Subject: Hand winch for boat trailers

Hello,

We supply trailers and fittings to owners of small boats. We need a hand winch with wire rope and a hook to draw a boat onto its trailer, and for small hauling jobs in yards. It is not for lifting people. We expect to sell 60,000 a year.

One person must be able to pull 2,200 N with the first layer of rope on the drum, pushing the crank with no more than 100 N. Nothing may break at 3,300 N. The rope must reach 8 m from the winch. When the hand lets go the load must stay put, and the crank may run back 35 degrees at most. Owners wind the rope on either way round, so it must hold in both directions. It also needs a free setting for drawing the rope out by hand. One thumb changes the setting, with 20 N at most, and it must not change by itself on the road.

The winch sits on a flat pad 140 mm long, in the line of pull, and 100 mm wide. The pad tops a post of the same width, and the space beside the post is free for the crank. The pad takes M10 bolts 91 mm apart along the pull, either one pair on the centreline or two pairs 48 mm apart. Apart from the crank, nothing may stand more than 140 mm above the pad. With its rope the winch should weigh no more than 2.8 kg.

It lives outdoors, in rain and splashes at the slipway, and must still turn and hold after a winter outside. The hook must not drop off a slack ring, and it needs a place on the winch to stow it while towing. The grip should give a gloved hand at least 90 mm.

You have the usual metalworking firm's means: casting, forging, machining, sheet and wire work, welding, moulding, heat treatment and finishing, in house or nearby, plus catalogue suppliers.

Regards,
Purchasing, trailer fittings

The designer's answer:

## What the pull means at the crank

I size for 2,450 N, a tenth above the 2,200 N asked, and for 1.5 times that, 3,675 N, without breakage.

The rope is 4.2 mm, 7x19, with an 11 kN breaking load. On a 19 mm hub its first layer pulls at (19 + 4.2)/2 = 11.6 mm, so the drum torque is 2,450 × 11.6 = 28.4 N·m.

A boat can also jam while someone leans on the crank. For the crank and gears I take 200 N on the grip, twice the normal limit. At a 165 mm radius that is 33 N·m.

## Gearing and holding

| Question | Option | Result |
|---|---|---|
| Drive | Crank straight on the drum | 2,200 × 11.6/165 = 155 N before losses: too heavy |
| | Self-locking worm | holds by itself, but the rope can't be drawn out by hand |
| | **One spur stage, 43:14** | 70 N at 2,450 N and 80% efficiency |
| Holding | Friction brake | the rope has to be cranked out |
| | Separate saw-toothed wheel | holds one way only, and is one more piece |
| | **Pawl in the pinion** | gear teeth are symmetrical, so they hold both ways |

The ratio is 3.07. On the second layer the radius is 15.8 mm and the hand force 95 N at the full 2,450 N, which is under 100 N only if measurement confirms the assumed efficiency.

The teeth are module 2.25 with a 25 degree pressure angle. At that angle undercutting starts below about 11 teeth, so 14 are safe. The gear is 102 mm across its tips and its flange 103 mm. With the axle 72 mm above the pad, the top is at 72 + 51.5 = 123.5 mm. Under the flange 17.5 mm stays free above the base plate for the mounting nuts.

## A drum that holds its rope

The flanges stand 54.5 mm apart, which takes 12 turns a layer. The 8.8 m of rope then fill five layers and half of the sixth, to a radius of 34.7 mm inside 50 mm flanges. Wound carelessly, the rope may pile up to about 43 mm, leaving 7 mm of flange. The eye, the end stop and five dead turns stay behind, so 8.1 m can be hauled.

The rope's end passes through the far flange to a swaged stop that holds 5 kN by itself. The hub turns on a greased 14 mm sleeve clamped between the walls.

The pinion is 7.5 mm wide and covers the 5 mm gear with 0.6 mm to spare on the flange side. A flat flange would foul that overhang, so its rim is joggled back 2.5 mm.

## One pawl, three settings

The pawl has two flat-ended teeth and a notch in its back. A spring pulls a yoke's tab into the notch. At either end of the notch one tooth lies in the pinion. In the middle the tab drops into a seat, both teeth stand clear, and the drum runs free.

When the load turns back, a pinion tooth butts on the pawl. The tooth pushes square to its flank, at the pinion's base radius of 14.3 mm, so the force is 28.4/3.07/0.0143 = 650 N. It goes through the pawl's sleeve and the M8 bolt into both walls, not through the spring. One pinion tooth is 360/14 = 25.7 degrees at the crank.

The same sleeve, 12 mm thick, is where the hook stows.

## Crank past the post

The crank sweeps below the pad, beside the post. The arm's seat is 55 mm from the winch's middle, 5 mm outside the post. The arm then steps out 37.5 mm. Without that step the end of the grip pin would reach 9 mm inside the post's edge.

With the hand at mid-grip, 95.5 mm out from the shaft's crank shoulder, 200 N bends the shaft's flatted end with 19 N·m. On about 120 mm³ that is 160 MPa, with 33 N·m of torsion on top. Shaft and arm are therefore hardened and tempered C45.

## Pieces and how 60,000 a year are made

| Pieces | Material | Process | What it asks |
|---|---|---|---|
| Frame, 3 mm | S235 | blanked, drawn, pierced; bush seats reamed in line | one thickness, generous bends |
| Flanges, 2 mm | S355 | blanked, rims pressed and trimmed | holes in the flat |
| Hub, axle sleeve | S355 tube | sawn; hub turned, then reamed after welding | shoulders to weld against |
| Ring gear, pinion plates, pawl | C45 | blanked, hardened, plated, baked | stout teeth |
| Drive shaft | C45 | turned, milled, hardened | made from 15 mm bar |
| Pawl sleeve | C45 tube | sawn, turned, hardened | one step |
| Crank arm, 5 mm | C45 | progressive die, tapped, hardened | holes clear of bends |
| Yoke, latch | DC01 | progressive die; yoke case-hardened | short tabs |
| Bushes | sintered steel | pressed, sized, oil-filled | no undercuts |
| Grip | polypropylene | moulded | draft in the bore |
| Grip pin | 23MnB4 | headed, thread rolled, hardened | simple round steps |
| Gear and latch rivets | C10C | headed, set at assembly | soft tails |
| Hook | C45 | drop forged, drilled, tempered | flat parting |
| Springs, spring link | spring steel | coiled or bent | bends wide for the wire |
| Label | PVC film | die cut | rounded corners |

The pinion is three 2.5 mm plates. Its teeth are 3.8 mm thick at the pitch circle, which blanks well in 2.5 mm sheet but not in 7.5 mm.

The steel pieces made for this winch have a zinc finish, except the sintered bushes. Bolts, nuts, washer, E-ring, rope, ferrule and rope stop are bought.

## Order of assembly

1. Weld the flanges to the hub, ream, plate, and rivet the gear on. Fit the rope's end and wind it.
2. Press the bushes into the empty frame from inside. Hold the pinion plates in a nest, slide the shaft in through the far bush, and fit the E-ring.
3. Grease the axle sleeve and slide it into the hub, lower the drum into mesh and bolt its axle.
4. Rivet latch and spring to the hook, and crimp the rope's eye through it. Put pawl, washer and yoke on their sleeve and bolt it in. Hook on the link and spring.
5. Fit the crank with its grip, stow the hook, stick on the label, grease and test.

## Check against the brief

- **Pull of 2,200 N, no breakage at 3,300 N:** to be tested. Sized for 2,450 and 3,675 N on the first layer; the same pull held on the sixth loads the pawl 2.8 times as much, and on piled rope, at 43 − 2 = 41 mm, 3.5 times. At 3,300 N that is 3,300 × 0.041/3.07/0.0143 = 3,080 N, which gear teeth, pawl, sleeve and pivot bolt must be shown to bear, by sum and by test. Pinion root stress is estimated at 430 MPa with 200 N on the grip, and pawl contact at 880 MPa at rated pull.
- **Hand force, 100 N:** met on the first layer, 63 N at 2,200 N, if efficiency is 80%.
- **Reach, 8 m:** met, 8.1 m.
- **Run-back, 35 degrees:** met, 26 degrees plus a few of play.
- **Holding both ways:** met by the pawl. Rope that leaves the drum from below has to run out at the drum's end of the frame, since toward the other end it meets the pawl sleeve.
- **Free setting:** met, but the gears stay in mesh, so the crank spins as rope is drawn out and hands must keep clear of it. A wing nut therefore holds the crank, so that crank and nut come off first, and the label says so; that it stays tight while hauling and on the road has to be tested.
- **Thumb force, 20 N, and no shifting on the road:** to be tested; estimated at 4 to 14 N.
- **Pad and bolts:** met. The base is 127 × 88 mm, with 11 mm openings for either bolt pattern. Beside the spring link there is room for a nut, held with a flat toward the link, but not for a 20 mm washer. The drum overhangs the pad's end by 27 mm, well above it.
- **Height, 140 mm:** met, 123.5 mm.
- **Mass, 2.8 kg:** not shown. The sum at nominal sizes is about 2.78 kg, but 0.1 mm more on the frame's 3 mm sheet adds about 20 g. Rope weighs 68 g a metre, and the wing nut about 35 g more than a plain one. With 10 m of rope the winch would weigh 2,866 g, 2% too much, and with 9 m only 2 g less than allowed. The rope is therefore cut to 8.8 m: 2,866 − 1.2 × 68 = 2,784 g. That leaves about 16 g for what the open points may add, so it must be weighed again with them. Before release it must also be summed with the thickest sheet allowed, and the frame lightened if that is over.
- **Winter outdoors:** to be tested. The zinc is 8 µm and will wear off the teeth; nothing is sealed.
- **Hook:** met, with a sprung latch and the sleeve to stow it on.
- **Grip, 90 mm:** met, 105 mm.

Weak spots, of which I accept the first and the last:

- Pull falls as rope builds up. The torque that gives 2,450 N on the first layer gives about 870 N on the sixth.
- The hub is only 4.5 rope diameters, which bends the rope sharply and wears it. This stays open: the strength and life left to the rope there must be worked out and tested, and the hub made thicker if they fall short.
- The mounting openings lie under drum and sleeve, so bolts go in from below and an open spanner holds the nuts.

## A crank that outpulls the hook

Nothing limits overload. About 105 N on the crank already makes 3,675 N on the first layer, and the 200 N of someone leaning on it makes 200/70 × 2,450 = 7,000 N, or 7,000/0.8 = 8,750 N if friction took nothing. Hook, rope and its ends, drum, axle and frame must be worked out and tested for the higher figure, which may add mass.

The model that follows has nothing yet for this overload, nor for the pull held on piled rope. Both hold up its release, and so do the rope's strength and life on the hub, the mass with the thickest sheet, and the test of the wing nut.

design.py (build123d, millimetres) builds the pieces and their assembly, and ends with product, the parts list, where each made piece names the folder of its shop programs. Its other words: bodies: what moves as one, the first standing still; joins: how the copies of a body hold; joints: a tree, each at 0 in the pose drawn; after: joints that move first; holds_by: the pair that keeps a setting, or hand, or load; loose: taken away before the rest moves; stops: copies that meet at the end of a range; couples: gears, screws, belts and cables; followers: pushed along until they touch; springs: their two ends; cables: drawn only; order: each copy with the way it comes from, and how far; show: about six seconds of the product at work; stands: false if it is held, hung or bolted down; mounted: what a wall, door or bench holds; edge: stands at a table's edge; in_place: wound, tied or threaded where it sits; carries: the load of its use; yearly: how many are made in a year; spec: the ratings, loads, sizes and flows of such a product; turn: leaves its place by turning.

FILE: design.py
"""Hand winch, 600 lb: one spur gear stage, two-way ratchet, wire rope with a latched hook."""
from math import acos, atan2, cos, degrees, pi, radians, sin, sqrt, tan

from build123d import *


def polar(r, angle):
    return Vector(r * cos(radians(angle)), r * sin(radians(angle)))


def mirrored(half):
    return half + [(-x, y, r) for x, y, r in half[::-1] if x]


# Frame
PLATE, BASE_L, BASE_W, BASE_CORNER, FOOT_R, LIP_H = 3, 127, 88, 7, 6, 8
WALL_L, WALL_LOW, WALL_HIGH, WALL_CORNER = 112, 72, 87, 11
OUTSIDE, INSIDE = BASE_W / 2, BASE_W / 2 - PLATE
AXLE, AXLE_HOLE = Vector(45.5, 72), 10.2
CENTRES, MESH_ANGLE = 65.15, 30  # 0.45 of backlash; the bearings' play moves the centres 0.3 either way
SHAFT = AXLE - polar(CENTRES, MESH_ANGLE)
PIVOT, PIVOT_HOLE = Vector(-40.5, 63), 8.2
ANCHOR, ANCHOR_HOLE = Vector(-46, 6), 4
MOUNT_X, MOUNT_Y, MOUNT_D, MOUNT_SLOT = 45.5, 24, 11, 15  # openings for M10 bolts
LABEL, LABEL_W, LABEL_H, LABEL_R, LABEL_T = Vector(34, 24), 41, 32, 2.5, 0.2

# Gears
MODULE, PRESSURE_ANGLE, SHIFT, BACKLASH, ROOT_FILLET = 2.25, 25, 0.2, 0.15, 0.6
GEAR_TEETH, GEAR_T, GEAR_BORE = 43, 5, 54
PINION_TEETH, PINION_PLATES, PINION_PLATE = 14, 3, 2.5  # a stack of hardened plates
PINION_T = PINION_PLATES * PINION_PLATE
PAWL_FREE = degrees(atan2(SHAFT.Y - PIVOT.Y, SHAFT.X - PIVOT.X))  # the pawl points at the shaft
CLICK = 360 / PINION_TEETH
PINION_TURN = PAWL_FREE + 2.5 * CLICK  # a gap faces the pawl's pivot
GEAR_TURN = MESH_ANGLE + (MESH_ANGLE - PINION_TURN) * PINION_TEETH / GEAR_TEETH
RIVETS, RIVET_R, RIVET_D, RIVET_HOLE = 4, 36.5, 6, 6.1
RIVET_HEAD, RIVET_HEAD_H, RIVET_TAIL, RIVET_TAIL_H, RIVET_EDGE = 9.5, 2, 9, 1.5, 0.8

# Drum
DRUM_TURN = -2.5
HUB_D, HUB_BORE, HUB_L, HUB_SEAT, HUB_HOLE = 19, 14.2, 2 * INSIDE - 0.6, 18, 18.1  # the flanges are welded against its shoulders, and then its bore is reamed
AXLE_SLEEVE_D, AXLE_SLEEVE_WALL = 14, 1.9  # greased
FLANGE_T, GEAR_FLANGE_D, GEAR_FLANGE_Y = 2, 103, -29.5
JOGGLE_R, JOGGLE_W, JOGGLE_H, JOGGLE_BEND = 42.2, 3.5, 2.5, 3  # the rim stands back from the teeth, and the pinion runs clear of it
FAR_FLANGE_D, FAR_FLANGE_Y, FLARE_R, FLARE_H, FLARE_BEND = 100, 25, 40, 5, 10
ROPE_HOLE, ROPE_HOLE_R, ROPE_HOLE_ANGLE = 8, 21.5, 140
END_HOLE, END_AT, STOP_D, STOP_L = 5.5, Vector(0, -18), 11, 9  # the rope ends in a swaged stop behind the far flange
ROPE_D, COIL_R, PILE_R, PILE_TURNS, PILE_STEPS = 4.2, 24.5, 41, 5, 5

# Drive
SHAFT_D, SEAT_FLATS, SEAT_PLAY = 15, 13, 0.1  # the pinion sits on a hexagon
BUSH_BORE, RUNNING_PLAY = 13, 0.15  # pressing a bush in and the plating take up a third of the play
JOURNAL_D = BUSH_BORE - RUNNING_PLAY
FAR_BUSH_BORE = SHAFT_D + RUNNING_PLAY  # the bright bar slides in through it and runs in it as drawn
THREAD_D, THREAD_PITCH, THREAD_L, THREAD_RUNOUT, CRANK_FLATS = 12, 1.75, 20, 4, 8.5
RING_GROOVE, RING_T, RING_D = 10, 1.2, 20  # DIN 6799 size 10
BUSH_D, BUSH_PRESS, BUSH_L, BUSH_FLANGE, BUSH_FLANGE_H = 21, 0.04, 6.5, 24, 2.5  # the flanges lie inside the walls and take the end thrust
BUSH_NOSE = 1.5
PINION_Y = -INSIDE + BUSH_FLANGE_H + 0.1 + PINION_T  # its inner face
RING_Y = INSIDE - BUSH_FLANGE_H - 0.3
SHAFT_END_Y = INSIDE + BUSH_L + 1
CRANK_TURN = PINION_TURN + 120 + CLICK / 2  # a gap lies on a corner of the hexagon, so a plate fits either way up
CRANK_R, CRANK_W, CRANK_T, CRANK_Y = 165, 26.5, 5, -55
GROOVE_AT, SEAT_AT, JOURNAL_AT, SHOULDER_AT = (SHAFT_END_Y - y for y in (RING_Y, PINION_Y, PINION_Y - PINION_T + 0.2, CRANK_Y))
SHAFT_L, RING_GROOVE_W = SHOULDER_AT + THREAD_L, RING_T + 0.05
CRANK_OFFSET, CRANK_BENDS, CRANK_BEND_R, CRANK_END, CRANK_END_R = 37.5, (16, 145), 10, 15.5, 20
CRANK_HOLE = (THREAD_D + 0.2, CRANK_FLATS + 0.2)
WING_NUT_D, WING_NUT_TOP, WING_NUT_H, WING_T = 23, 19.5, 14, 4
WINGS = mirrored([(8, 3, 0), (16, 5, 6), (32, 18, 7), (32, 33, 5), (22, 33, 5), (8, 13, 0)])  # they turn clear of the arm's step

# Grip
GRIP_L, GRIP_D, GRIP_END_D, GRIP_WALL = 105, 18.5, 25, 3
GRIP_GROOVES, GROOVE_W, GROOVE_DEPTH = (26, 51, 76), 2.5, 0.7
GRIP_BORE, GRIP_LAND, RECESS = 10.3, 3, 8
RIBS, RIB_T, RIB_DRAFT, RIB_ROOT = 6, 1.8, 0.9, 0.4
PIN_D, PIN_PITCH, PIN_THREAD_L, PIN_NECK, PIN_NECK_L = 10, 1.5, 19, 11.6, 4  # M10, screwed through the arm and locked by a nut
PIN_HEAD, PIN_HEAD_H, PIN_SLOT, PIN_EDGE = 14, 4, 1.6, 2
PIN_L = GRIP_L - RECESS + 1

# Ratchet: the pawl holds the pinion with the flat end of its upper or its lower tooth. The spring pulls the yoke's tab into the
# greased notch in the pawl's back. At either end of the notch the tab presses one tooth in; midway it drops into a seat that
# keeps both teeth clear, and the drum runs free.
SLEEVE_D, SLEEVE_BORE, STEP_D, STEP_L = 12, 8.2, 10.4, 8.4  # pawl, washer and yoke have 0.9 of side play on the step
PAWL_T, PAWL_HOLE, PAWL_TURN = 4, 10.7, -10.3
PAWL_THROW = 2 * (PAWL_TURN - PAWL_FREE)
PAWL_Y = -INSIDE + STEP_L - 0.3  # its inner face
PAWL_TOOTH = [(5.5, 24, 6), (11, 20.4, 4), (14.3, 20, 0.8), (19.4, 17.1, 0.8), (11.5, 10.5, 4)]
NOTCH_TURN, NOTCH_SEAT = 33, mirrored([(-8.5, 16.3, 0.8), (-5.2, 15.5, 0.8), (-4, 14, 0.5)])  # the middle seat
PAWL_NOTCH = [(*tuple(Vector(x, y).rotate(Axis.Z, NOTCH_TURN))[:2], r) for x, y, r in [(-12, 20.4, 1), *NOTCH_SEAT, (10, 19.6, 1)]]
PAWL_THUMB = [(-29, -6, 6), (-44, -6, 5.9), (-44, 6, 5.9), (-29, 6, 3)]
PAWL = PAWL_THUMB + PAWL_NOTCH + PAWL_TOOTH + [(x, -y, r) for x, y, r in PAWL_TOOTH[::-1]]  # lower tooth
WASHER_D, WASHER_BORE, WASHER_T = 20, 10.5, 2
LINK_WIRE, LINK_BEND, LINK_TAIL_AT, LINK_LEG = 1.4, 2.1, 232, 2.8  # the spring's hook through the wall is a wire of its own
LINK_PATH = [(LINK_LEG, 90 - LINK_TAIL_AT), (0.7, 75), (0.1, -75), (2.3, -90)]  # straights and bends, from its tail under the frame's bend
LINK_TOP = ANCHOR + (0, 3.4)
YOKE, YOKE_Y = Vector(-50.5, 75.3), -INSIDE + 0.3  # the underside of its tab
YOKE_TURN = degrees(atan2(LINK_TOP.X - YOKE.X, YOKE.Y - LINK_TOP.Y))
YOKE_T, YOKE_BEND, YOKE_H, TAB_W, TAB_L = 1.5, 1.2, 43.5, 7.5, 9.5
FOOT_W, FOOT_L, FOOT_NECK, FOOT_NECK_AT = 7, 9, 3.5, 4.5  # the spring's loop hangs on the neck
YOKE_STEM = mirrored([(FOOT_W / 2, -31, 3), (FOOT_W / 2, YOKE_BEND - YOKE_H, 0)])
YOKE_PLATE = [(21, -1.5, 8), (21, -13.5, 8), *YOKE_STEM, (-21.5, -17, 10), (-21.5, -1.5, 10)]  # cut back where it swings past the bush
YOKE_WINDOW = [(16, -6.5, 4.5), (16, -14.5, 5), (0, -28, 5), (-16.5, -16, 7), (-16.5, -6.5, 5.5)]
SPRING_WIRE, SPRING_R, SPRING_TURNS, SPRING_STRETCH = 1.2, 3.4, 9, 4.5  # an extension spring of 7.5 N/mm: 34 N locked, 47 N midway
SPRING_OUT, SPRING_END, SPRING_LOW = SPRING_R + SPRING_WIRE / 2, 5.4, LINK_WIRE / 2 + SPRING_WIRE  # its loops hang on the link and on the yoke
SPRING_L = SPRING_LOW + (YOKE - LINK_TOP).length - YOKE_H - sqrt((SPRING_OUT - SPRING_WIRE) ** 2 - (FOOT_NECK / 2) ** 2) + SPRING_OUT

# Hook: its eye is the origin; rows are (x, y, direction of the width, width, thickness), the bowl's without x and y
HOOK_EYE, HOOK_TURN, HOOK_LEAN = Vector(6.5, 12.5, 97), 36, -18
EYE_R, EYE_WIRE = 12.2, 6.2
BOWL, BOWL_R = Vector(-52.7, 3.5), 12.5
HOOK_SHANK = [(-12, -1.5, 95, 11, 5.4), (-18, -0.5, 72, 17, 7.4), (-24.5, 4, 48, 17, 7.4), (-31, 11.5, 43, 17, 7.6)]
HOOK_BOWL = [(45, 18, 8.4), (67, 19, 9.4), (90, 19.5, 10), (112, 19.5, 10), (135, 19, 10), (157, 18.5, 10), (180, 17.5, 10), (202, 16.5, 9.6), (225, 15, 9)]
HOOK_TIP = [(-59, -16.5, 235, 12, 8), (-51.5, -20, 247, 9, 6.5), (-46, -21.5, 255, 6, 5), (-44, -22, 257, 3, 2.5)]
LUG, LUG_D, LUG_T, LUG_RECESS, LUG_HOLE = Vector(-16.5, -10), 10.6, 2.8, 4.2, 5.3
LOOP_R, LOOP_L, LOOP_AT, LOOP_TURN, LOOP_YAW = 5.6, 26, -14, -26, 14
FERRULE_L, FERRULE_WALL = 16, 1.9

# Latch, and the double torsion spring that shuts it with 70 N mm
LATCH_T, LATCH_W, LATCH_L, LATCH_R, LATCH_BACK, LATCH_HEEL, LATCH_FOLD = 0.8, 12, 32, 5.6, 6.5, 3, 47
LATCH_RIVET, LATCH_RIVET_HEAD, LATCH_RIVET_HEAD_H, LATCH_RIVET_PLAY = 5, 8.8, 3, 0.1
LATCH_TAIL, LATCH_TAIL_BORE, LATCH_RIM, LATCH_RIM_H = 4, 2.6, 5.8, 0.7  # the far cheek sits on the rivet's shoulder
COIL_WIRE, COIL_MEAN_R, COIL_PITCH, COIL_START, COIL_WRAP = 0.8, 3.5, 0.83, 9.5, 1240
COIL_LEGS, COIL_BEND = (11, 13.2), 1.6
COIL_IN = (LUG_T + COIL_WIRE) / 2 + 0.08
COIL_OUT = COIL_IN + COIL_PITCH * COIL_WRAP / 360

ON_BASE = (Align.CENTER, Align.CENTER, Align.MIN)


def rounded(corners):
    """A face from corners (x, y, radius)."""
    with BuildSketch() as sketch:
        with BuildLine():
            FilletPolyline([c[:2] for c in corners], radius=[c[2] for c in corners], close=True)
        make_face()
    return sketch.sketch


def two_flats(d, across):
    with BuildSketch() as sketch:
        Circle(d / 2)
        Rectangle(d + 1, across, mode=Mode.INTERSECT)
    return sketch.sketch


def six_flats(d, across):
    with BuildSketch() as sketch:
        Circle(d / 2)
        RegularPolygon(across / 2, 6, major_radius=False, mode=Mode.INTERSECT)
    return sketch.sketch


def toothed(teeth):
    """An involute wheel with one tooth on +x."""
    angle, pitch_r = radians(PRESSURE_ANGLE), MODULE * teeth / 2
    base_r, root_r, tip_r = pitch_r * cos(angle), pitch_r + MODULE * (SHIFT - 1.25), pitch_r + MODULE * (SHIFT + 1)
    half = (MODULE * (pi / 2 + 2 * SHIFT * tan(angle)) - BACKLASH) / (2 * pitch_r) + tan(angle) - angle

    def flank(r, side, turn):
        roll = acos(min(base_r / r, 1))
        return polar(r, turn + side * degrees(half - tan(roll) + roll))

    radii, step = (root_r + ROOT_FILLET, (root_r + tip_r) / 2, tip_r), 360 / teeth
    with BuildSketch() as sketch:
        with BuildLine():
            for turn in (k * step for k in range(teeth)):
                rising = ThreePointArc(*(flank(r, -1, turn) for r in radii))
                falling = ThreePointArc(*(flank(r, 1, turn) for r in radii[::-1]))
                Line(rising @ 1, falling @ 0)
                ThreePointArc(falling @ 1, polar(root_r, turn + step / 2), flank(radii[0], -1, turn + step))
        make_face()
    return sketch.sketch


def tray(inset, height):
    """The frame's drawn form, so far inside its outer skin."""
    with BuildPart() as part:
        with BuildSketch(Plane.XY.offset(inset)):
            RectangleRounded(BASE_L - 2 * inset, BASE_W - 2 * inset, BASE_CORNER - inset)
        extrude(amount=height)
        fillet(part.edges().group_by(Axis.Z)[0], FOOT_R - inset)
    return part.part


def make_frame():
    end, wall = BASE_L, WALL_L / 2
    with BuildPart() as part:
        add(tray(0, WALL_HIGH))
        add(tray(PLATE, WALL_HIGH), mode=Mode.SUBTRACT)
        with BuildSketch(Plane.XZ):
            add(rounded([(-end, -1, 0), (end, -1, 0), (end, LIP_H, 0), (wall, LIP_H, 1.5), (wall, WALL_HIGH, WALL_CORNER),
                         (-wall, WALL_LOW, WALL_CORNER), (-wall, LIP_H, 1.5), (-end, LIP_H, 0)]))
            for at, d in ((AXLE, AXLE_HOLE), (PIVOT, PIVOT_HOLE), (SHAFT, BUSH_D)):
                with Locations(at):
                    Circle(d / 2, mode=Mode.SUBTRACT)
        extrude(amount=BASE_W, both=True, mode=Mode.INTERSECT)
        with BuildSketch(Plane.XZ), Locations(ANCHOR):
            Circle(ANCHOR_HOLE / 2)
        extrude(amount=BASE_W, mode=Mode.SUBTRACT)
        with BuildSketch():
            with GridLocations(2 * MOUNT_X, 2 * MOUNT_Y, 2, 2):
                SlotOverall(MOUNT_SLOT, MOUNT_D, rotation=90)
            with GridLocations(2 * MOUNT_X, 0, 2, 1):
                Circle(MOUNT_D / 2)
        extrude(amount=PLATE, mode=Mode.SUBTRACT)
    return part.part


def make_label():
    with BuildPart() as part:
        with BuildSketch():
            RectangleRounded(LABEL_W, LABEL_H, LABEL_R)
        extrude(amount=LABEL_T)
    return part.part


def tube(d, wall, length):
    with BuildPart() as part:
        with BuildSketch():
            Circle(d / 2)
            Circle(d / 2 - wall, mode=Mode.SUBTRACT)
        extrude(amount=length)
    return part.part


def make_hub():
    with BuildPart() as part:
        add(tube(HUB_SEAT, (HUB_SEAT - HUB_BORE) / 2, HUB_L))
        with Locations((0, 0, HUB_L / 2 - FAR_FLANGE_Y)):
            add(tube(HUB_D, (HUB_D - HUB_BORE) / 2, FAR_FLANGE_Y - GEAR_FLANGE_Y))
    return part.part


def make_axle_sleeve():
    return tube(AXLE_SLEEVE_D, AXLE_SLEEVE_WALL, 2 * INSIDE)


def joggled_sheet():
    """The gear flange as pressed, before its rim is trimmed."""
    with BuildPart() as part:
        with BuildSketch(Plane.XZ):
            with BuildLine():
                face = FilletPolyline((0, 0), (JOGGLE_R, 0), (JOGGLE_R + JOGGLE_W, -JOGGLE_H), (GEAR_FLANGE_D / 2 + 6, -JOGGLE_H),
                                      radius=[JOGGLE_BEND, JOGGLE_BEND + FLANGE_T])
                offset(face, FLANGE_T, side=Side.LEFT, kind=Kind.INTERSECTION)
            make_face()
        revolve(axis=Axis.Z)
    return part.part


def make_gear_flange():
    with BuildPart() as part:
        add(joggled_sheet())
        Cylinder(GEAR_FLANGE_D / 2, 4 * JOGGLE_H, mode=Mode.INTERSECT)
        Hole(HUB_HOLE / 2)
        with PolarLocations(RIVET_R, RIVETS):
            Hole(RIVET_HOLE / 2)
        with PolarLocations(ROPE_HOLE_R, 1, ROPE_HOLE_ANGLE):
            Hole(ROPE_HOLE / 2)
    return part.part


def flared_sheet():
    """The far flange as pressed, before its rim is trimmed."""
    rim = Vector(FAR_FLANGE_D / 2 - FLARE_R, -FLARE_H)
    with BuildPart() as part:
        with BuildSketch(Plane.XZ):
            with BuildLine():
                face = FilletPolyline((0, 0), (FLARE_R, 0), Vector(FLARE_R, 0) + 1.6 * rim, radius=FLARE_BEND)
                offset(face, FLANGE_T, side=Side.RIGHT, kind=Kind.INTERSECTION)
            make_face()
        revolve(axis=Axis.Z)
    return part.part


def make_far_flange():
    with BuildPart() as part:
        add(flared_sheet())
        Cylinder(FAR_FLANGE_D / 2, 4 * FLARE_H, mode=Mode.INTERSECT)
        Hole(HUB_HOLE / 2)
        with Locations(END_AT):
            Hole(END_HOLE / 2)
    return part.part


def make_ring_gear():
    with BuildPart() as part:
        with BuildSketch():
            add(toothed(GEAR_TEETH), rotation=GEAR_TURN - DRUM_TURN)
            Circle(GEAR_BORE / 2, mode=Mode.SUBTRACT)
            with PolarLocations(RIVET_R, RIVETS):
                Circle(RIVET_HOLE / 2, mode=Mode.SUBTRACT)
        extrude(amount=GEAR_T)
    return part.part


def make_gear_rivet():
    with BuildPart() as part:
        with BuildSketch(Plane.XZ):
            grip, tail = -GEAR_T - FLANGE_T, -GEAR_T - FLANGE_T - RIVET_TAIL_H
            add(rounded([(0, RIVET_HEAD_H, 0), (RIVET_HEAD / 2, RIVET_HEAD_H, RIVET_EDGE), (RIVET_HEAD / 2, 0, 0), (RIVET_D / 2, 0, 0),
                         (RIVET_D / 2, grip, 0), (RIVET_TAIL / 2, grip, 0), (RIVET_TAIL / 2, tail, RIVET_EDGE), (0, tail, 0)]))
        revolve(axis=Axis.Z)
    return part.part


def make_rope():
    """The wound rope, from the far flange: even layers, then a loose pile toward the gear."""
    r, width = ROPE_D / 2, FAR_FLANGE_Y - GEAR_FLANGE_Y - RIVET_TAIL_H - 0.1
    pitch, rise = ROPE_D - 0.1, (PILE_R - COIL_R) / PILE_STEPS
    pile = [(PILE_R, width - r - k * pitch) for k in range(PILE_TURNS)]
    slope = [(PILE_R - k * rise, pile[-1][1] - k * 1.6) for k in range(1, PILE_STEPS + 1)]
    level = [(COIL_R, slope[-1][1] - (slope[-1][1] - r) * k / 6) for k in range(1, 7)]
    with BuildPart() as part:
        with BuildSketch(Plane.XZ):
            Polygon((HUB_D / 2, 0.1), (COIL_R, 0.1), *(pile + slope + level)[::-1], (PILE_R, width - 0.1), (HUB_D / 2, width - 0.1), align=None)
            with Locations(*pile, *slope, *level):
                Circle(r)
        revolve(axis=Axis.Z)
        with BuildSketch(Plane.XY.offset(r)), Locations(END_AT):
            Circle(r)
        extrude(amount=-ROPE_D - FLANGE_T - STOP_L)
    return part.part


def make_pinion():
    """One plate of the stack."""
    with BuildPart() as part:
        with BuildSketch():
            add(toothed(PINION_TEETH), rotation=PINION_TURN - CRANK_TURN)
            RegularPolygon((SEAT_FLATS + SEAT_PLAY) / 2, 6, major_radius=False, mode=Mode.SUBTRACT)
        extrude(amount=PINION_PLATE)
    return part.part


def make_drive_shaft():
    """From its far end; z points to the crank."""
    body, journal, groove, thread = SHAFT_D / 2, JOURNAL_D / 2, RING_GROOVE / 2, THREAD_D / 2
    with BuildPart() as part:
        with BuildSketch(Plane.XZ):
            Polygon((0, 0), (body - 0.5, 0), (body, 0.5), (body, GROOVE_AT), (groove, GROOVE_AT), (groove, GROOVE_AT + RING_GROOVE_W),
                    (body, GROOVE_AT + RING_GROOVE_W), (body, JOURNAL_AT - 0.5), (body - 0.5, JOURNAL_AT), (journal, JOURNAL_AT),
                    (journal, SHOULDER_AT), (thread, SHOULDER_AT), (thread, SHAFT_L - 1.3), (thread - 1.3, SHAFT_L), (0, SHAFT_L), align=None)
        revolve(axis=Axis.Z)
        for start, seat in ((SEAT_AT, six_flats(2 * SHAFT_D, SEAT_FLATS)), (SHOULDER_AT, two_flats(SHAFT_D, CRANK_FLATS))):
            with BuildSketch(Plane.XY.offset(start)):
                Circle(SHAFT_D)
                add(seat, mode=Mode.SUBTRACT)
            extrude(amount=THREAD_L, mode=Mode.SUBTRACT)
    return part.part

def make_bush(bore_d=BUSH_BORE, stock=0):
    """Stock is what sizing takes off its bore and seat."""
    bore, seat, flange = bore_d / 2 - stock, (BUSH_D + BUSH_PRESS) / 2 + stock, BUSH_FLANGE / 2
    with BuildPart() as part:
        with BuildSketch(Plane.XZ):
            Polygon((bore, -BUSH_L), (seat - 0.2 - BUSH_NOSE, -BUSH_L), (seat - 0.2, BUSH_NOSE - BUSH_L), (seat, BUSH_NOSE - BUSH_L), (seat, 0), (flange, 0),
                    (flange, BUSH_FLANGE_H - 0.4), (flange - 0.2, BUSH_FLANGE_H - 0.4), (flange - 0.6, BUSH_FLANGE_H), (bore, BUSH_FLANGE_H), align=None)
        revolve(axis=Axis.Z)
    return part.part


def make_far_bush():
    return make_bush(FAR_BUSH_BORE)

def make_crank_arm():
    with BuildPart() as part:
        with BuildSketch(Plane.XZ):
            with BuildLine():
                back = FilletPolyline((-CRANK_END, 0), (CRANK_BENDS[0], 0), (CRANK_BENDS[1], CRANK_OFFSET), (CRANK_R + CRANK_END, CRANK_OFFSET),
                                      radius=[CRANK_BEND_R + CRANK_T, CRANK_BEND_R])
                offset(back, CRANK_T, side=Side.LEFT, kind=Kind.INTERSECTION)
            make_face()
        extrude(amount=CRANK_W / 2, both=True)
        with BuildSketch():
            SlotCenterPoint((CRANK_R / 2, 0), (CRANK_END_R - CRANK_END, 0), 2 * CRANK_END_R)
            add(two_flats(*CRANK_HOLE), mode=Mode.SUBTRACT)
            with Locations((CRANK_R, 0)):
                Circle(PIN_D / 2, mode=Mode.SUBTRACT)
        extrude(amount=CRANK_OFFSET + CRANK_T, mode=Mode.INTERSECT)
    return part.part


def grip_skin():
    base, end = GRIP_D / 2, GRIP_END_D / 2
    with BuildPart() as part:
        with BuildSketch(Plane.XZ):
            add(rounded([(0, 0, 0), (base, 0, 1), (end, GRIP_L, 2), (0, GRIP_L, 0)]))
            for z in GRIP_GROOVES:
                with Locations((base + (end - base) * z / GRIP_L + GROOVE_W / 2 - GROOVE_DEPTH, z)):
                    Circle(GROOVE_W / 2, mode=Mode.SUBTRACT)
        revolve(axis=Axis.Z)
    return part.part


def grip_room():
    """The hollow in the grip. The pin bears in the land and on the ribs, and its head on their ends."""
    bore, base, end, seat = GRIP_BORE / 2, GRIP_D / 2 - GRIP_WALL, GRIP_END_D / 2 - GRIP_WALL, GRIP_L - RECESS
    with BuildPart() as part:
        for z, tip, floor, half in ((GRIP_LAND, bore + 0.05, base, RIB_T / 2 + RIB_DRAFT), (seat, bore + RIB_DRAFT, end - 0.6, RIB_T / 2)):
            rib = [Vector(floor, -half), Vector(tip, -half), Vector(tip, half), Vector(floor, half), polar(floor, 180 / RIBS)]
            with BuildSketch(Plane.XY.offset(z)) as star:
                Polygon(*(corner.rotate(Axis.Z, k * 360 / RIBS) for k in range(RIBS) for corner in rib), align=None)
                fillet(star.vertices().sort_by_distance((0, 0, 0))[-2 * RIBS:], RIB_ROOT)
        loft(ruled=True)
        Cylinder(bore, GRIP_LAND, align=ON_BASE)
        with Locations((0, 0, seat)):
            Cone(end - 0.3, end, RECESS, align=ON_BASE)
    return part.part


def make_grip():
    with BuildPart() as part:
        add(grip_skin())
        add(grip_room(), mode=Mode.SUBTRACT)
    return part.part


def make_grip_pin():
    with BuildPart() as part:
        with BuildSketch(Plane.XZ):
            top = PIN_L + PIN_HEAD_H
            add(rounded([(0, top, 0), (PIN_HEAD / 2, top, PIN_EDGE), (PIN_HEAD / 2, PIN_L, 0), (PIN_NECK / 2, PIN_L, 0),
                         (PIN_NECK / 2, PIN_L - PIN_NECK_L, 0), (PIN_D / 2, PIN_L - PIN_NECK_L - 2, 0), (PIN_D / 2, -PIN_THREAD_L, 0),
                         (0, -PIN_THREAD_L, 0)]))
        revolve(axis=Axis.Z)
        with Locations((0, 0, top)):
            Box(PIN_HEAD + 1, PIN_SLOT, PIN_HEAD_H, mode=Mode.SUBTRACT)
    return part.part


def make_pawl_sleeve():
    with BuildPart() as part:
        add(tube(SLEEVE_D, (SLEEVE_D - SLEEVE_BORE) / 2, 2 * INSIDE - STEP_L))
        add(tube(STEP_D, (STEP_D - SLEEVE_BORE) / 2, 2 * INSIDE))
    return part.part


def make_pawl():
    with BuildPart() as part:
        with BuildSketch():
            add(rounded(PAWL))
            Circle(PAWL_HOLE / 2, mode=Mode.SUBTRACT)
        extrude(amount=PAWL_T)
    return part.part


def make_yoke():
    """Its outer face is z = 0; tab and foot point to -z."""
    with BuildPart() as part:
        with BuildSketch():
            add(rounded(YOKE_PLATE))
            with Locations((0, -YOKE_BEND)):
                Rectangle(TAB_W, 1, align=(Align.CENTER, Align.MAX))
            add(rounded(YOKE_WINDOW), mode=Mode.SUBTRACT)
        extrude(amount=-YOKE_T)
        for y, way, width, length in ((0, 1, TAB_W, TAB_L), (-YOKE_H, -1, FOOT_W, FOOT_L)):
            with BuildSketch(Plane.YZ):
                add(rounded([(y - way * YOKE_BEND, 0, 0), (y + way * YOKE_T, 0, YOKE_BEND + YOKE_T - 0.01), (y + way * YOKE_T, -length, 0), (y, -length, 0),
                             (y, -YOKE_T, YOKE_BEND - 0.01), (y - way * YOKE_BEND, -YOKE_T, 0)]))
            extrude(amount=width / 2, both=True)
        with BuildSketch(Plane.XZ.offset(YOKE_H)), Locations((0, -FOOT_NECK_AT)), GridLocations(FOOT_W, 0, 2, 1):
            Circle((FOOT_W - FOOT_NECK) / 2)
        extrude(amount=YOKE_T, mode=Mode.SUBTRACT)
    return part.part


def make_pawl_spring():
    """As it is stretched, with a half loop at each end."""
    turns, body, low, high = SPRING_TURNS - 0.2, SPRING_L - 2 * SPRING_END, SPRING_OUT, SPRING_L - SPRING_OUT
    coil = Pos(0, 0, SPRING_END) * Rot(0, 0, 36) * Helix(body / turns, body, SPRING_R)
    with BuildPart() as part:
        with BuildLine():
            lower = ThreePointArc((-SPRING_R, 0, low), (0, 0, low - SPRING_R), (SPRING_R, 0, low))
            upper = ThreePointArc((SPRING_R, 0, high), (0, 0, high + SPRING_R), (-SPRING_R, 0, high))
            add(coil)
            for before, after in ((lower, coil), (coil, upper)):
                Spline(before @ 1, after @ 0, tangents=(before % 1, after % 0))
        with BuildSketch(lower ^ 0):
            Circle(SPRING_WIRE / 2)
        sweep(is_frenet=True)
    return part.part


def make_spring_link():
    """About the centre of the frame's bend; x points into the frame and y up."""
    with BuildPart() as part:
        with BuildLine() as path:
            at, way = polar(FOOT_R + LINK_WIRE / 2, LINK_TAIL_AT), polar(1, LINK_TAIL_AT - 90)
            for straight, angle in LINK_PATH:
                bend = JernArc(Line(at, at + way * straight) @ 1, way, LINK_BEND, angle)
                at, way = bend @ 1, bend % 1
            Line(at, at + way * LINK_LEG)
        with BuildSketch(path.wire() ^ 0):
            Circle(LINK_WIRE / 2)
        sweep()
    return part.part


def hook_forging():
    bowl = [(*tuple(BOWL + polar(BOWL_R + width / 2, turn))[:2], turn, width, thick) for turn, width, thick in HOOK_BOWL]
    with BuildPart() as part:
        for x, y, turn, width, thick in HOOK_SHANK + bowl + HOOK_TIP:
            with BuildSketch(Plane((x, y, 0), polar(1, turn), polar(1, turn - 90))):
                edge, flat, r = width / 2, width / 2 - thick / 12, 0.36 * thick
                add(rounded([(edge, 0, 0), (flat, thick / 2, r), (-flat, thick / 2, r), (-edge, 0, 0), (-flat, -thick / 2, r), (flat, -thick / 2, r)]))
        loft()
        Torus(EYE_R, EYE_WIRE / 2)
        with BuildSketch(Plane(LUG, (0, 1, 0), (1, 0, 0))):
            SlotOverall(LUG_D, LUG_T)
            split(bisect_by=Plane.YZ)
        revolve(axis=Axis(LUG, (0, 0, 1)))
        for side in (1, -1):  # room for the latch spring
            with Locations((LUG.X, LUG.Y, side * LUG_T / 2)):
                Cone(LUG_RECESS, LUG_RECESS + 2, 4, rotation=(90 - 90 * side, 0, 0), align=ON_BASE, mode=Mode.SUBTRACT)
    return part.part


def make_hook():
    with BuildPart() as part:
        add(hook_forging())
        with Locations(LUG):
            Cylinder(LUG_HOLE / 2, LATCH_W, mode=Mode.SUBTRACT)
    return part.part


def latch_cheek():
    with BuildSketch() as sketch:
        Circle(LATCH_R)
        add(rounded([(LATCH_HEEL, -LATCH_BACK, 0), (LATCH_HEEL, 0, 0), (-LATCH_L, 3 - LATCH_BACK, 0.6), (-LATCH_L, -LATCH_BACK, 0)]))
    return sketch.sketch


def make_latch():
    with BuildPart() as part:
        with BuildSketch(Plane.YZ):
            with Locations((-LATCH_BACK, 0)):
                RectangleRounded(4 * LATCH_BACK, LATCH_W, 2 * LATCH_T, align=(Align.MIN, Align.CENTER))
            offset(amount=-LATCH_T, mode=Mode.SUBTRACT)
        extrude(amount=LATCH_L, both=True)
        with BuildSketch():
            add(latch_cheek())
            Circle((LATCH_TAIL + LATCH_RIVET_PLAY) / 2, mode=Mode.SUBTRACT)
        extrude(amount=LATCH_W, both=True, mode=Mode.INTERSECT)
        Cylinder((LATCH_RIVET + LATCH_RIVET_PLAY) / 2, LATCH_W, align=ON_BASE, mode=Mode.SUBTRACT)
    return part.part


def make_latch_spring():
    """A coil on each side of the lug. Their inner legs lie in the latch, and the bridge between the outer ones on the shank."""
    coil = Pos(0, 0, COIL_IN) * Rot(0, 0, COIL_START - 90) * Helix(COIL_PITCH, COIL_OUT - COIL_IN, COIL_MEAN_R)
    with BuildPart() as part:
        with BuildLine():
            leg = Line(coil @ 0 - polar(COIL_LEGS[0], COIL_START), coil @ 0)
            add(coil)
            corner = coil @ 1 + polar(COIL_LEGS[1], COIL_START + COIL_WRAP)
            FilletPolyline(coil @ 1, corner, corner - (0, 0, COIL_OUT), radius=COIL_BEND)
        with BuildSketch(leg ^ 0):
            Circle(COIL_WIRE / 2)
        sweep(is_frenet=True)
        mirror(about=Plane.XY)
    return part.part


def make_latch_rivet():
    """Semi-tubular: its tail is rolled over the far cheek, and the shoulder keeps the cheeks apart."""
    shank, tail, bore, rim, shoulder = LATCH_RIVET / 2, LATCH_TAIL / 2, LATCH_TAIL_BORE / 2, LATCH_RIM / 2, LATCH_T - LATCH_W
    end = -LATCH_W - LATCH_RIM_H
    with BuildPart() as part:
        with BuildSketch(Plane.XZ):
            with BuildLine():
                side = Polyline((LATCH_RIVET_HEAD / 2, 0), (shank, 0), (shank, shoulder), (tail, shoulder), (tail, -LATCH_W), (rim, -LATCH_W),
                                (rim, end), (bore, end), (bore, shoulder), (0, shoulder), (0, LATCH_RIVET_HEAD_H))
                TangentArc(side @ 1, side @ 0, tangent=(1, 0))
            make_face()
        revolve(axis=Axis.Z)
    return part.part


def make_rope_eye():
    r = ROPE_D / 2
    with BuildPart() as part:
        with BuildLine(Plane.XZ):
            bow = CenterArc((0, 0), LOOP_R, 82, 196)
            for end, side in ((bow @ 0, 1), (bow @ 1, -1)):
                FilletPolyline(end, (LOOP_L - 2, side * (r + 0.05)), (LOOP_L + FERRULE_L + 1, side * (r + 0.05)), radius=10)
        with BuildSketch(Plane.YZ.offset(LOOP_L + FERRULE_L + 1)), Locations((0, r + 0.05)):
            Circle(r)
        sweep()
    return part.part


def make_ferrule():
    with BuildPart() as part:
        with BuildSketch(Plane.YZ):
            SlotCenterToCenter(ROPE_D + 0.1, ROPE_D + 2 * FERRULE_WALL, rotation=90)
            with GridLocations(0, ROPE_D + 0.1, 1, 2):
                Circle(ROPE_D / 2, mode=Mode.SUBTRACT)
        extrude(amount=FERRULE_L)
    return part.part


def make_e_ring():
    with BuildPart() as part:
        with BuildSketch():
            Circle(RING_D / 2)
            Circle(RING_GROOVE / 2, mode=Mode.SUBTRACT)
            Rectangle(RING_D, 8.5, align=(Align.MIN, Align.CENTER), mode=Mode.SUBTRACT)
            with PolarLocations(RING_GROOVE / 2, 2, 120, 240):
                Circle(2.2, mode=Mode.SUBTRACT)
        extrude(amount=RING_T)
    return part.part


def hexagon_body(across, height):
    with BuildPart() as part:
        with BuildSketch():
            RegularPolygon(across / 2, 6, major_radius=False)
        extrude(amount=height)
        with BuildSketch(Plane.XZ):
            corner, bevel = across * 0.6, across * 0.075
            Polygon((0, 0), (across / 2, 0), (corner, bevel), (corner, height - bevel), (across / 2, height), (0, height), align=None)
        revolve(axis=Axis.Z, mode=Mode.INTERSECT)
    return part.part


def make_bolt(d, length, across, height):
    with BuildPart() as part:
        add(hexagon_body(across, height))
        Cylinder(d / 2, length, align=(Align.CENTER, Align.CENTER, Align.MAX))
    return part.part


def make_locknut(d, across, height):
    with BuildPart() as part:
        add(hexagon_body(across, height))
        Cylinder(0.47 * across, height + 0.3 * d, align=ON_BASE)
        fillet(part.edges().sort_by(Axis.Z)[-1], 0.15 * d)
        Hole(d / 2)
    return part.part


def make_wing_nut():
    with BuildPart() as part:
        Cone(WING_NUT_D / 2, WING_NUT_TOP / 2, WING_NUT_H, align=ON_BASE)
        with BuildSketch(Plane.XZ):
            add(rounded(WINGS))
        extrude(amount=WING_T / 2, both=True)
        Hole(THREAD_D / 2)
    return part.part


def across(at, y, turn=0):
    """A place on a cross axis of the frame; the piece's z points to the crank side."""
    return Location((at.X, y, at.Y), (90, 0, 0)) * Rot(0, 0, turn)


def point(place, *at):
    return list((place * Pos(*at)).position)


BACK = Rot(180, 0, 0)
DRUM, FAR_SIDE = across(AXLE, GEAR_FLANGE_Y, DRUM_TURN), across(AXLE, FAR_FLANGE_Y, DRUM_TURN)
CRANK = across(SHAFT, CRANK_Y, CRANK_TURN - 1)
HANDLE = CRANK * Pos(CRANK_R, 0, CRANK_OFFSET + CRANK_T)
YOKE_PLACE = across(YOKE, YOKE_Y, YOKE_TURN)
SPRING = across(LINK_TOP, YOKE_Y + FOOT_NECK_AT, YOKE_TURN) * Rot(-90, 0, 0)
HOOK = Location(HOOK_EYE, (90, 0, 0)) * Rot(0, 0, HOOK_TURN) * Rot(HOOK_LEAN, 0, 0)
LATCH = HOOK * Pos(LUG)
LOOP = HOOK * Rot(0, 0, LOOP_AT) * Pos(EYE_R, 0) * Rot(0, 0, LOOP_TURN - LOOP_AT) * Rot(0, LOOP_YAW, 0)

if __name__ == "__main__":
    rivet, plate, locknut = make_gear_rivet(), make_pinion(), make_locknut(10, 16, 8.4)
    assembly = Compound(children=[
        Location() * make_frame(),  # Frame-1
        across(LABEL, -OUTSIDE) * make_label(),  # Label-1
        across(AXLE, HUB_L / 2) * make_hub(),  # Hub-1
        across(AXLE, INSIDE) * make_axle_sleeve(),  # Axle sleeve-1
        DRUM * make_gear_flange(),  # Gear flange-1
        FAR_SIDE * make_far_flange(),  # Far flange-1
        DRUM * Pos(0, 0, FLANGE_T) * make_ring_gear(),  # Ring gear-1
        *[DRUM * place * Pos(0, 0, FLANGE_T + GEAR_T) * rivet for place in PolarLocations(RIVET_R, RIVETS)],  # Gear rivet
        FAR_SIDE * make_rope(),  # Rope-1
        FAR_SIDE * Pos(END_AT) * Pos(0, 0, -FLANGE_T - STOP_L) * tube(STOP_D, (STOP_D - ROPE_D) / 2, STOP_L),  # Rope stop-1
        across(AXLE, -OUTSIDE, 11) * make_bolt(10, 100, 16, 6.4),  # Axle bolt-1
        across(AXLE, OUTSIDE) * BACK * locknut,  # Axle nut-1
        across(SHAFT, SHAFT_END_Y, CRANK_TURN) * make_drive_shaft(),  # Drive shaft-1
        *[across(SHAFT, PINION_Y - k * PINION_PLATE, CRANK_TURN) * plate for k in range(PINION_PLATES)],  # Pinion
        across(SHAFT, -INSIDE) * BACK * make_bush(),  # Bush-1
        across(SHAFT, INSIDE) * make_far_bush(),  # Far bush-1
        across(SHAFT, RING_Y, -90) * make_e_ring(),  # E-ring-1
        CRANK * make_crank_arm(),  # Crank arm-1
        CRANK * Pos(0, 0, CRANK_T) * Rot(0, 0, 90) * make_wing_nut(),  # Crank nut-1
        HANDLE * Pos(0, 0, 0.5) * make_grip(),  # Grip-1
        HANDLE * Rot(0, 0, -10) * make_grip_pin(),  # Grip pin-1
        HANDLE * Pos(0, 0, -CRANK_T) * BACK * locknut,  # Grip nut-1
        across(PIVOT, INSIDE) * make_pawl_sleeve(),  # Pawl sleeve-1
        across(PIVOT, PAWL_Y, PAWL_TURN) * make_pawl(),  # Pawl-1
        across(PIVOT, PAWL_Y - PAWL_T - 0.2) * tube(WASHER_D, (WASHER_D - WASHER_BORE) / 2, WASHER_T),  # Washer-1
        YOKE_PLACE * make_yoke(),  # Yoke-1
        SPRING * Pos(0, 0, -SPRING_LOW) * make_pawl_spring(),  # Pawl spring-1
        Plane.YZ.location * Pos(FOOT_R - OUTSIDE, FOOT_R, ANCHOR.X) * make_spring_link(),  # Spring link-1
        across(PIVOT, -OUTSIDE, 20) * make_bolt(8, 100, 13, 5.3),  # Pivot bolt-1
        across(PIVOT, OUTSIDE) * BACK * make_locknut(8, 13, 6.8),  # Locknut-1
        HOOK * make_hook(),  # Hook-1
        LATCH * make_latch(),  # Latch-1
        LATCH * make_latch_spring(),  # Latch spring-1
        LATCH * Pos(0, 0, LATCH_W / 2) * make_latch_rivet(),  # Latch rivet-1
        LOOP * make_rope_eye(),  # Rope eye-1
        LOOP * Pos(LOOP_L, 0) * make_ferrule(),  # Ferrule-1
    ])


def made(folder, material, finish="zinc steel", **more):
    return {"folder": folder, "material": material, "finish": finish, **more}


TOWARD_CRANK = [0, -1, 0]
RATIO = GEAR_TEETH / PINION_TEETH
HAUL = 8100  # of 8.8 m: the eye, the stop and five dead turns stay
HAUL_PER_DEGREE = radians(COIL_R + ROPE_D)
PAWL_MIDDLE, YOKE_SWING = -PAWL_THROW / 2, 19.5  # midway both teeth are clear of the pinion
PAWL_LIFT, LIFT_AFTER = -12, 19  # a pinion tooth passes under the pawl
PAID_OUT = -720  # two turns of the crank
GEAR_RIVETS = [f"Gear rivet-{k + 1}" for k in range(RIVETS)]
PINION = [f"Pinion-{k + 1}" for k in range(PINION_PLATES)]
ROPE_LEAVES, ROPE_Y = AXLE + polar(COIL_R + ROPE_D, 15), 15
PULL, FIRST_LAYER, HAND = 2450, (HUB_D + ROPE_D) / 2, 200  # the rated pull is on the first layer

product = {
    "name": "Hand winch, 600 lb",
    "yearly": 60000,
    "pieces": {
        "Frame": made("frame", "mild steel S235"),
        "Label": made("label", "PVC", "white plastic"),  # its print: take crank and wing nut off before drawing out rope
        "Hub": made("hub", "structural steel S355"),
        "Axle sleeve": made("axle_sleeve", "structural steel S355"),
        "Gear flange": made("gear_flange", "structural steel S355"),
        "Far flange": made("far_flange", "structural steel S355"),
        "Ring gear": made("ring_gear", "steel C45"),

        "Gear rivet": made("gear_rivet", "cold-heading steel C10C", set=True),
        "Drive shaft": made("drive_shaft", "steel C45", threads=[
            {"male": True, "d": THREAD_D, "pitch": THREAD_PITCH, "from": [0, 0, SHOULDER_AT + THREAD_RUNOUT], "to": [0, 0, SHAFT_L]}]),
        "Pinion": made("pinion", "steel C45"),
        "Bush": made("bush", "sintered steel", "steel"),
        "Far bush": made("far_bush", "sintered steel", "steel"),
        "Crank arm": made("crank_arm", "steel C45", threads=[
            {"male": False, "d": PIN_D, "pitch": PIN_PITCH, "from": [CRANK_R, 0, CRANK_OFFSET], "to": [CRANK_R, 0, CRANK_OFFSET + CRANK_T]}]),
        "Grip": made("grip", "PP", "black plastic"),
        "Grip pin": made("grip_pin", "bolt steel 23MnB4", threads=[
            {"male": True, "d": PIN_D, "pitch": PIN_PITCH, "from": [0, 0, -PIN_THREAD_L], "to": [0, 0, PIN_PITCH]}]),
        "Pawl sleeve": made("pawl_sleeve", "steel C45"),
        "Pawl": made("pawl", "steel C45"),
        "Yoke": made("yoke", "steel DC01"),
        "Pawl spring": made("pawl_spring", "spring steel"),
        "Spring link": made("spring_link", "spring steel"),
        "Hook": made("hook", "steel C45"),
        "Latch": made("latch", "steel DC01"),
        "Latch spring": made("latch_spring", "spring steel"),
        "Latch rivet": made("latch_rivet", "cold-heading steel C10C", set=True),

        "Axle bolt": {"bought": "ISO4017 M10x100", "finish": "zinc steel"},
        "Axle nut": {"bought": "ISO7040 M10", "finish": "zinc steel"},
        "Grip nut": {"bought": "ISO7040 M10", "finish": "zinc steel"},
        "Pivot bolt": {"bought": "ISO4017 M8x100", "finish": "zinc steel"},  # class 4.8, drawn up to 10 Nm
        "Locknut": {"bought": "ISO7040 M8", "finish": "zinc steel"},
        "Crank nut": {"bought": "steel wing nut with M12 thread, 64 mm across its wings, 33 mm high", "material": "steel", "finish": "zinc steel", "grams": 52, "threads": [
            {"male": False, "d": THREAD_D, "pitch": THREAD_PITCH, "from": [0, 0, 0], "to": [0, 0, WING_NUT_H]}]},  # a wing nut: the crank comes off by hand
        "Washer": {"bought": "ISO7089 M10", "finish": "zinc steel"},
        "E-ring": {"bought": "DIN6799 10", "finish": "blackened steel"},
        # The wound rope, its eye and the cable between them are one rope
        "Rope": {"bought": "galvanised wire rope 7x19, 4.2 mm x 8.8 m, 11 kN", "material": "steel", "finish": "zinc steel", "grams": 598},
        "Rope eye": {"bought": "galvanised wire rope 7x19, 4.2 mm, its end laid to a soft eye", "material": "steel", "finish": "zinc steel", "grams": 7},
        "Ferrule": {"bought": "rope ferrule EN 13411-3 size 4.5", "material": "aluminium", "finish": "aluminium", "grams": 3},
        "Rope stop": {"bought": "swaged stop sleeve for 4.2 mm wire rope, zinc-plated copper, holds 5 kN", "material": "copper", "finish": "zinc steel", "grams": 6},
    },
    "bodies": {
        "frame": ["Frame-1"],
        "crank": ["Drive shaft-1", *PINION, "E-ring-1", "Crank arm-1", "Crank nut-1", "Grip pin-1", "Grip nut-1"],
        "grip": ["Grip-1"],
        "drum": ["Hub-1", "Gear flange-1", "Far flange-1", "Ring gear-1", *GEAR_RIVETS, "Rope-1", "Rope stop-1"],
        "pawl": ["Pawl-1"],
        "yoke": ["Yoke-1"],
        "hook": ["Hook-1", "Latch spring-1", "Rope eye-1", "Ferrule-1"],
        "latch": ["Latch-1", "Latch rivet-1"],
    },
    "joins": [
        ["Label-1", "Frame-1", "glue"],
        ["Bush-1", "Frame-1", "press"],
        ["Far bush-1", "Frame-1", "press"],
        ["Spring link-1", "Frame-1", "linked"],
        ["Gear flange-1", "Hub-1", "weld"],  # MIG fillets
        ["Far flange-1", "Hub-1", "weld"],
        *[[rivet, "Gear flange-1", "stake"] for rivet in GEAR_RIVETS],
        ["Rope-1", "Hub-1", "linked"],  # wound on, its end passed through the far flange
        ["Rope stop-1", "Rope-1", "crimp"],
        ["Latch rivet-1", "Latch-1", "stake"],
        ["Rope eye-1", "Hook-1", "linked"],
        ["Ferrule-1", "Rope eye-1", "crimp"],
    ],
    "joints": [
        # Paying out needs the hook off its sleeve and the pawl in the middle or thrown over; winding in needs neither
        {"name": "crank", "type": "hinge", "on": "frame", "moves": "crank", "at": point(CRANK, 0, 0, 0), "axis": TOWARD_CRANK,
         "range": [-HAUL / HAUL_PER_DEGREE * RATIO, 0], "after": {"latch": -LATCH_FOLD, "pawl": PAWL_MIDDLE}, "holds_by": ["Pawl-1", "Pinion-2"]},
        {"name": "grip", "type": "hinge", "on": "crank", "moves": "grip", "at": point(HANDLE, 0, 0, 0), "axis": TOWARD_CRANK},
        {"name": "drum", "type": "hinge", "on": "frame", "moves": "drum", "at": point(DRUM, 0, 0, 0), "axis": TOWARD_CRANK},
        {"name": "pawl", "type": "hinge", "on": "frame", "moves": "pawl", "at": [PIVOT.X, PAWL_Y, PIVOT.Y], "axis": TOWARD_CRANK, "range": [-PAWL_THROW, 0],
         "holds_by": ["Yoke-1", "Pawl-1"]},
        # The yoke hangs by its tab on the pawl, and the spring keeps it pointing at the link in the wall
        {"name": "yoke", "type": "turn-slide", "on": "frame", "moves": "yoke", "at": point(SPRING, 0, 0, 0), "axis": list(Plane(SPRING).z_dir), "about": TOWARD_CRANK,
         "range": {"slide": [-0.5, 3], "turn": [-YOKE_SWING, 0]}},
        # The hook is unclipped from the sleeve and then hangs on the rope
        {"name": "haul", "type": "slide", "on": "frame", "moves": "hook", "at": list(HOOK_EYE), "axis": [-1, 0, 0], "range": [0, HAUL],
         "loose": True, "after": {"latch": -LATCH_FOLD}},
        {"name": "latch", "type": "hinge", "on": "hook", "moves": "latch", "at": point(LATCH, 0, 0, 0), "axis": list(Plane(HOOK).z_dir), "range": [-LATCH_FOLD, 0]},
    ],
    "stops": [
        {"joint": "pawl", "at": 0, "between": ["Pawl-1", "Pinion-2"]},
        {"joint": "pawl", "at": -PAWL_THROW, "between": ["Pawl-1", "Pinion-2"]},
        {"joint": "latch", "at": 0, "between": ["Latch-1", "Hook-1"]},
    ],
    "couples": [{"follows": "drum", "drive": "crank", "ratio": -1 / RATIO, "between": ["Ring gear-1", "Pinion-2"]},
                # The cable is the free run of the rope, and grows as the drum pays out
                {"follows": "haul", "drive": "drum", "ratio": HAUL_PER_DEGREE, "drum": "Rope-1", "cable": True},
                {"follows": "yoke.turn", "drive": "pawl", "ratio": YOKE_SWING / PAWL_THROW, "between": ["Yoke-1", "Pawl-1"]}],
    "followers": [{"joint": "yoke.slide", "between": ["Yoke-1", "Pawl-1"], "toward": -1}],
    "springs": [
        {"copy": "Pawl spring-1", "from": ["frame", point(SPRING, 0, 0, -SPRING_LOW)], "to": ["yoke", point(SPRING, 0, 0, SPRING_L - SPRING_LOW)]},
        {"copy": "Latch spring-1", "from": ["hook", point(LATCH, -12.3, 5.8, 0)], "to": ["latch", point(LATCH, -10, -5.3, COIL_IN)]},
    ],
    "cables": [{"d": ROPE_D, "finish": "zinc steel", "through": [
        ["drum", [AXLE.X, ROPE_Y, AXLE.Y - FIRST_LAYER], [1, 0, 0]],
        ["frame", [ROPE_LEAVES.X, ROPE_Y, ROPE_LEAVES.Y], [-0.3, 0, 1]],
        ["hook", point(LOOP, LOOP_L + FERRULE_L, 0, 0), [-1, 0, 0]]]}],
    "order": [
        {"put": ["Frame-1"]},
        {"put": ["Bush-1"], "path": [[0, 12, 0], [0, 0, 70]]},
        {"put": ["Far bush-1"], "path": [[0, -12, 0], [0, 0, 70]]},
        *[{"put": [plate], "from": [0, 0, 1], "travel": 70} for plate in PINION],  # into a nest that lines their teeth up
        {"put": ["Drive shaft-1"], "from": [0, 1, 0], "travel": 130},
        {"put": ["E-ring-1"], "from": [0, 0, 1], "travel": 55},
        {"group": "drum", "steps": [
            {"put": ["Hub-1"]},
            {"put": ["Gear flange-1"], "from": [0, -1, 0], "travel": 15},
            {"put": ["Far flange-1"], "from": [0, 1, 0], "travel": 20},
            {"put": ["Ring gear-1"], "from": [0, -1, 0], "travel": 15},
            {"put": GEAR_RIVETS, "from": [0, -1, 0], "travel": 15},
            {"put": ["Rope-1"], "in_place": "wound"},
            {"put": ["Rope stop-1"], "from": [0, 1, 0], "travel": 15},
            {"put": ["Axle sleeve-1"], "from": [0, 1, 0], "travel": 90}]},
        {"put": ["@drum"], "from": [cos(radians(MESH_ANGLE)), 0, sin(radians(MESH_ANGLE))], "travel": 90},
        {"put": ["Axle bolt-1"], "from": [0, -1, 0], "travel": 115},
        {"put": ["Axle nut-1"], "from": [0, 1, 0], "travel": 25},
        {"group": "hook", "steps": [
            {"put": ["Hook-1"]},
            {"put": ["Latch spring-1"], "from": list(-Plane(HOOK).y_dir), "travel": 15},
            {"put": ["Latch-1"], "from": list(Plane(HOOK).x_dir), "travel": 70},
            {"put": ["Latch rivet-1"], "from": list(Plane(HOOK).z_dir), "travel": 20},
            {"put": ["Rope eye-1"], "in_place": "threaded"},
            {"put": ["Ferrule-1"], "from": list(Plane(LOOP).x_dir), "travel": 20}]},
        {"group": "ratchet", "steps": [
            {"put": ["Pawl sleeve-1"]},
            {"put": ["Pawl-1"], "from": [0, -1, 0], "travel": 12},
            {"put": ["Washer-1"], "from": [0, -1, 0], "travel": 8},
            {"put": ["Yoke-1"], "from": [0, -1, 0], "travel": 15},
            {"put": ["@hook"], "from": [0, 1, 0], "travel": 50}]},
        {"put": ["@ratchet"], "from": [-1, 0, 1], "travel": 70},
        {"put": ["Pivot bolt-1"], "from": [0, -1, 0], "travel": 105},
        {"put": ["Locknut-1"], "from": [0, 1, 0], "travel": 15},
        {"put": ["Spring link-1"], "in_place": "threaded"},
        {"put": ["Pawl spring-1"], "in_place": "threaded"},  # hooked on the link, then stretched to the yoke with pliers
        {"group": "crank", "steps": [
            {"put": ["Crank arm-1"]},
            {"put": ["Grip-1"], "from": [0, -1, 0], "travel": 10},
            {"put": ["Grip pin-1"], "from": [0, -1, 0], "travel": 125},
            {"put": ["Grip nut-1"], "from": [0, 1, 0], "travel": 18}]},
        {"put": ["@crank"], "from": [0, -1, 0], "travel": 25},
        {"put": ["Crank nut-1"], "from": [0, -1, 0], "travel": 20},
        {"put": ["Label-1"], "from": [0, -1, 0], "travel": 5},
    ],
    "show": [
        {"move": {"latch": -LATCH_FOLD, "pawl": PAWL_MIDDLE}, "seconds": 0.7},
        {"move": {"crank": PAID_OUT}, "seconds": 1.5},
        {"move": {"latch": 0, "pawl": 0}, "seconds": 0.7},
        *[step for k in range(PINION_TEETH) for step in (
            {"move": {"crank": PAID_OUT + k * CLICK + LIFT_AFTER, "pawl": PAWL_LIFT}, "seconds": 0.15, "steady": True},
            {"move": {"crank": PAID_OUT + (k + 1) * CLICK}, "seconds": 0.05, "steady": True},
            {"move": {"pawl": 0}, "seconds": 0.02, "steady": True})],
    ],
    "carries": [{"on": ["Rope-1"], "newtons": PULL, "way": [-1, 0, 0]}],
    "spec": {"size": [None, None, 124], "grams": 2800, "mates": [["Frame-1", "holes 91"]],
             "work": [{"drive": "crank", "by": "hand", "out": "drum", "travel": HAUL / HAUL_PER_DEGREE, "newtons": PULL * FIRST_LAYER}],
             "loads": [{"joint": "drum", "newton_metres": PULL * FIRST_LAYER / 1000}, {"joint": "crank", "newtons": HAND}]},
    "stands": False,
    "mounted": ["Frame-1"],
    "edge": [0, -1, OUTSIDE + 3],  # the crank sweeps below the base, so the winch is bolted at an edge or on a post
}
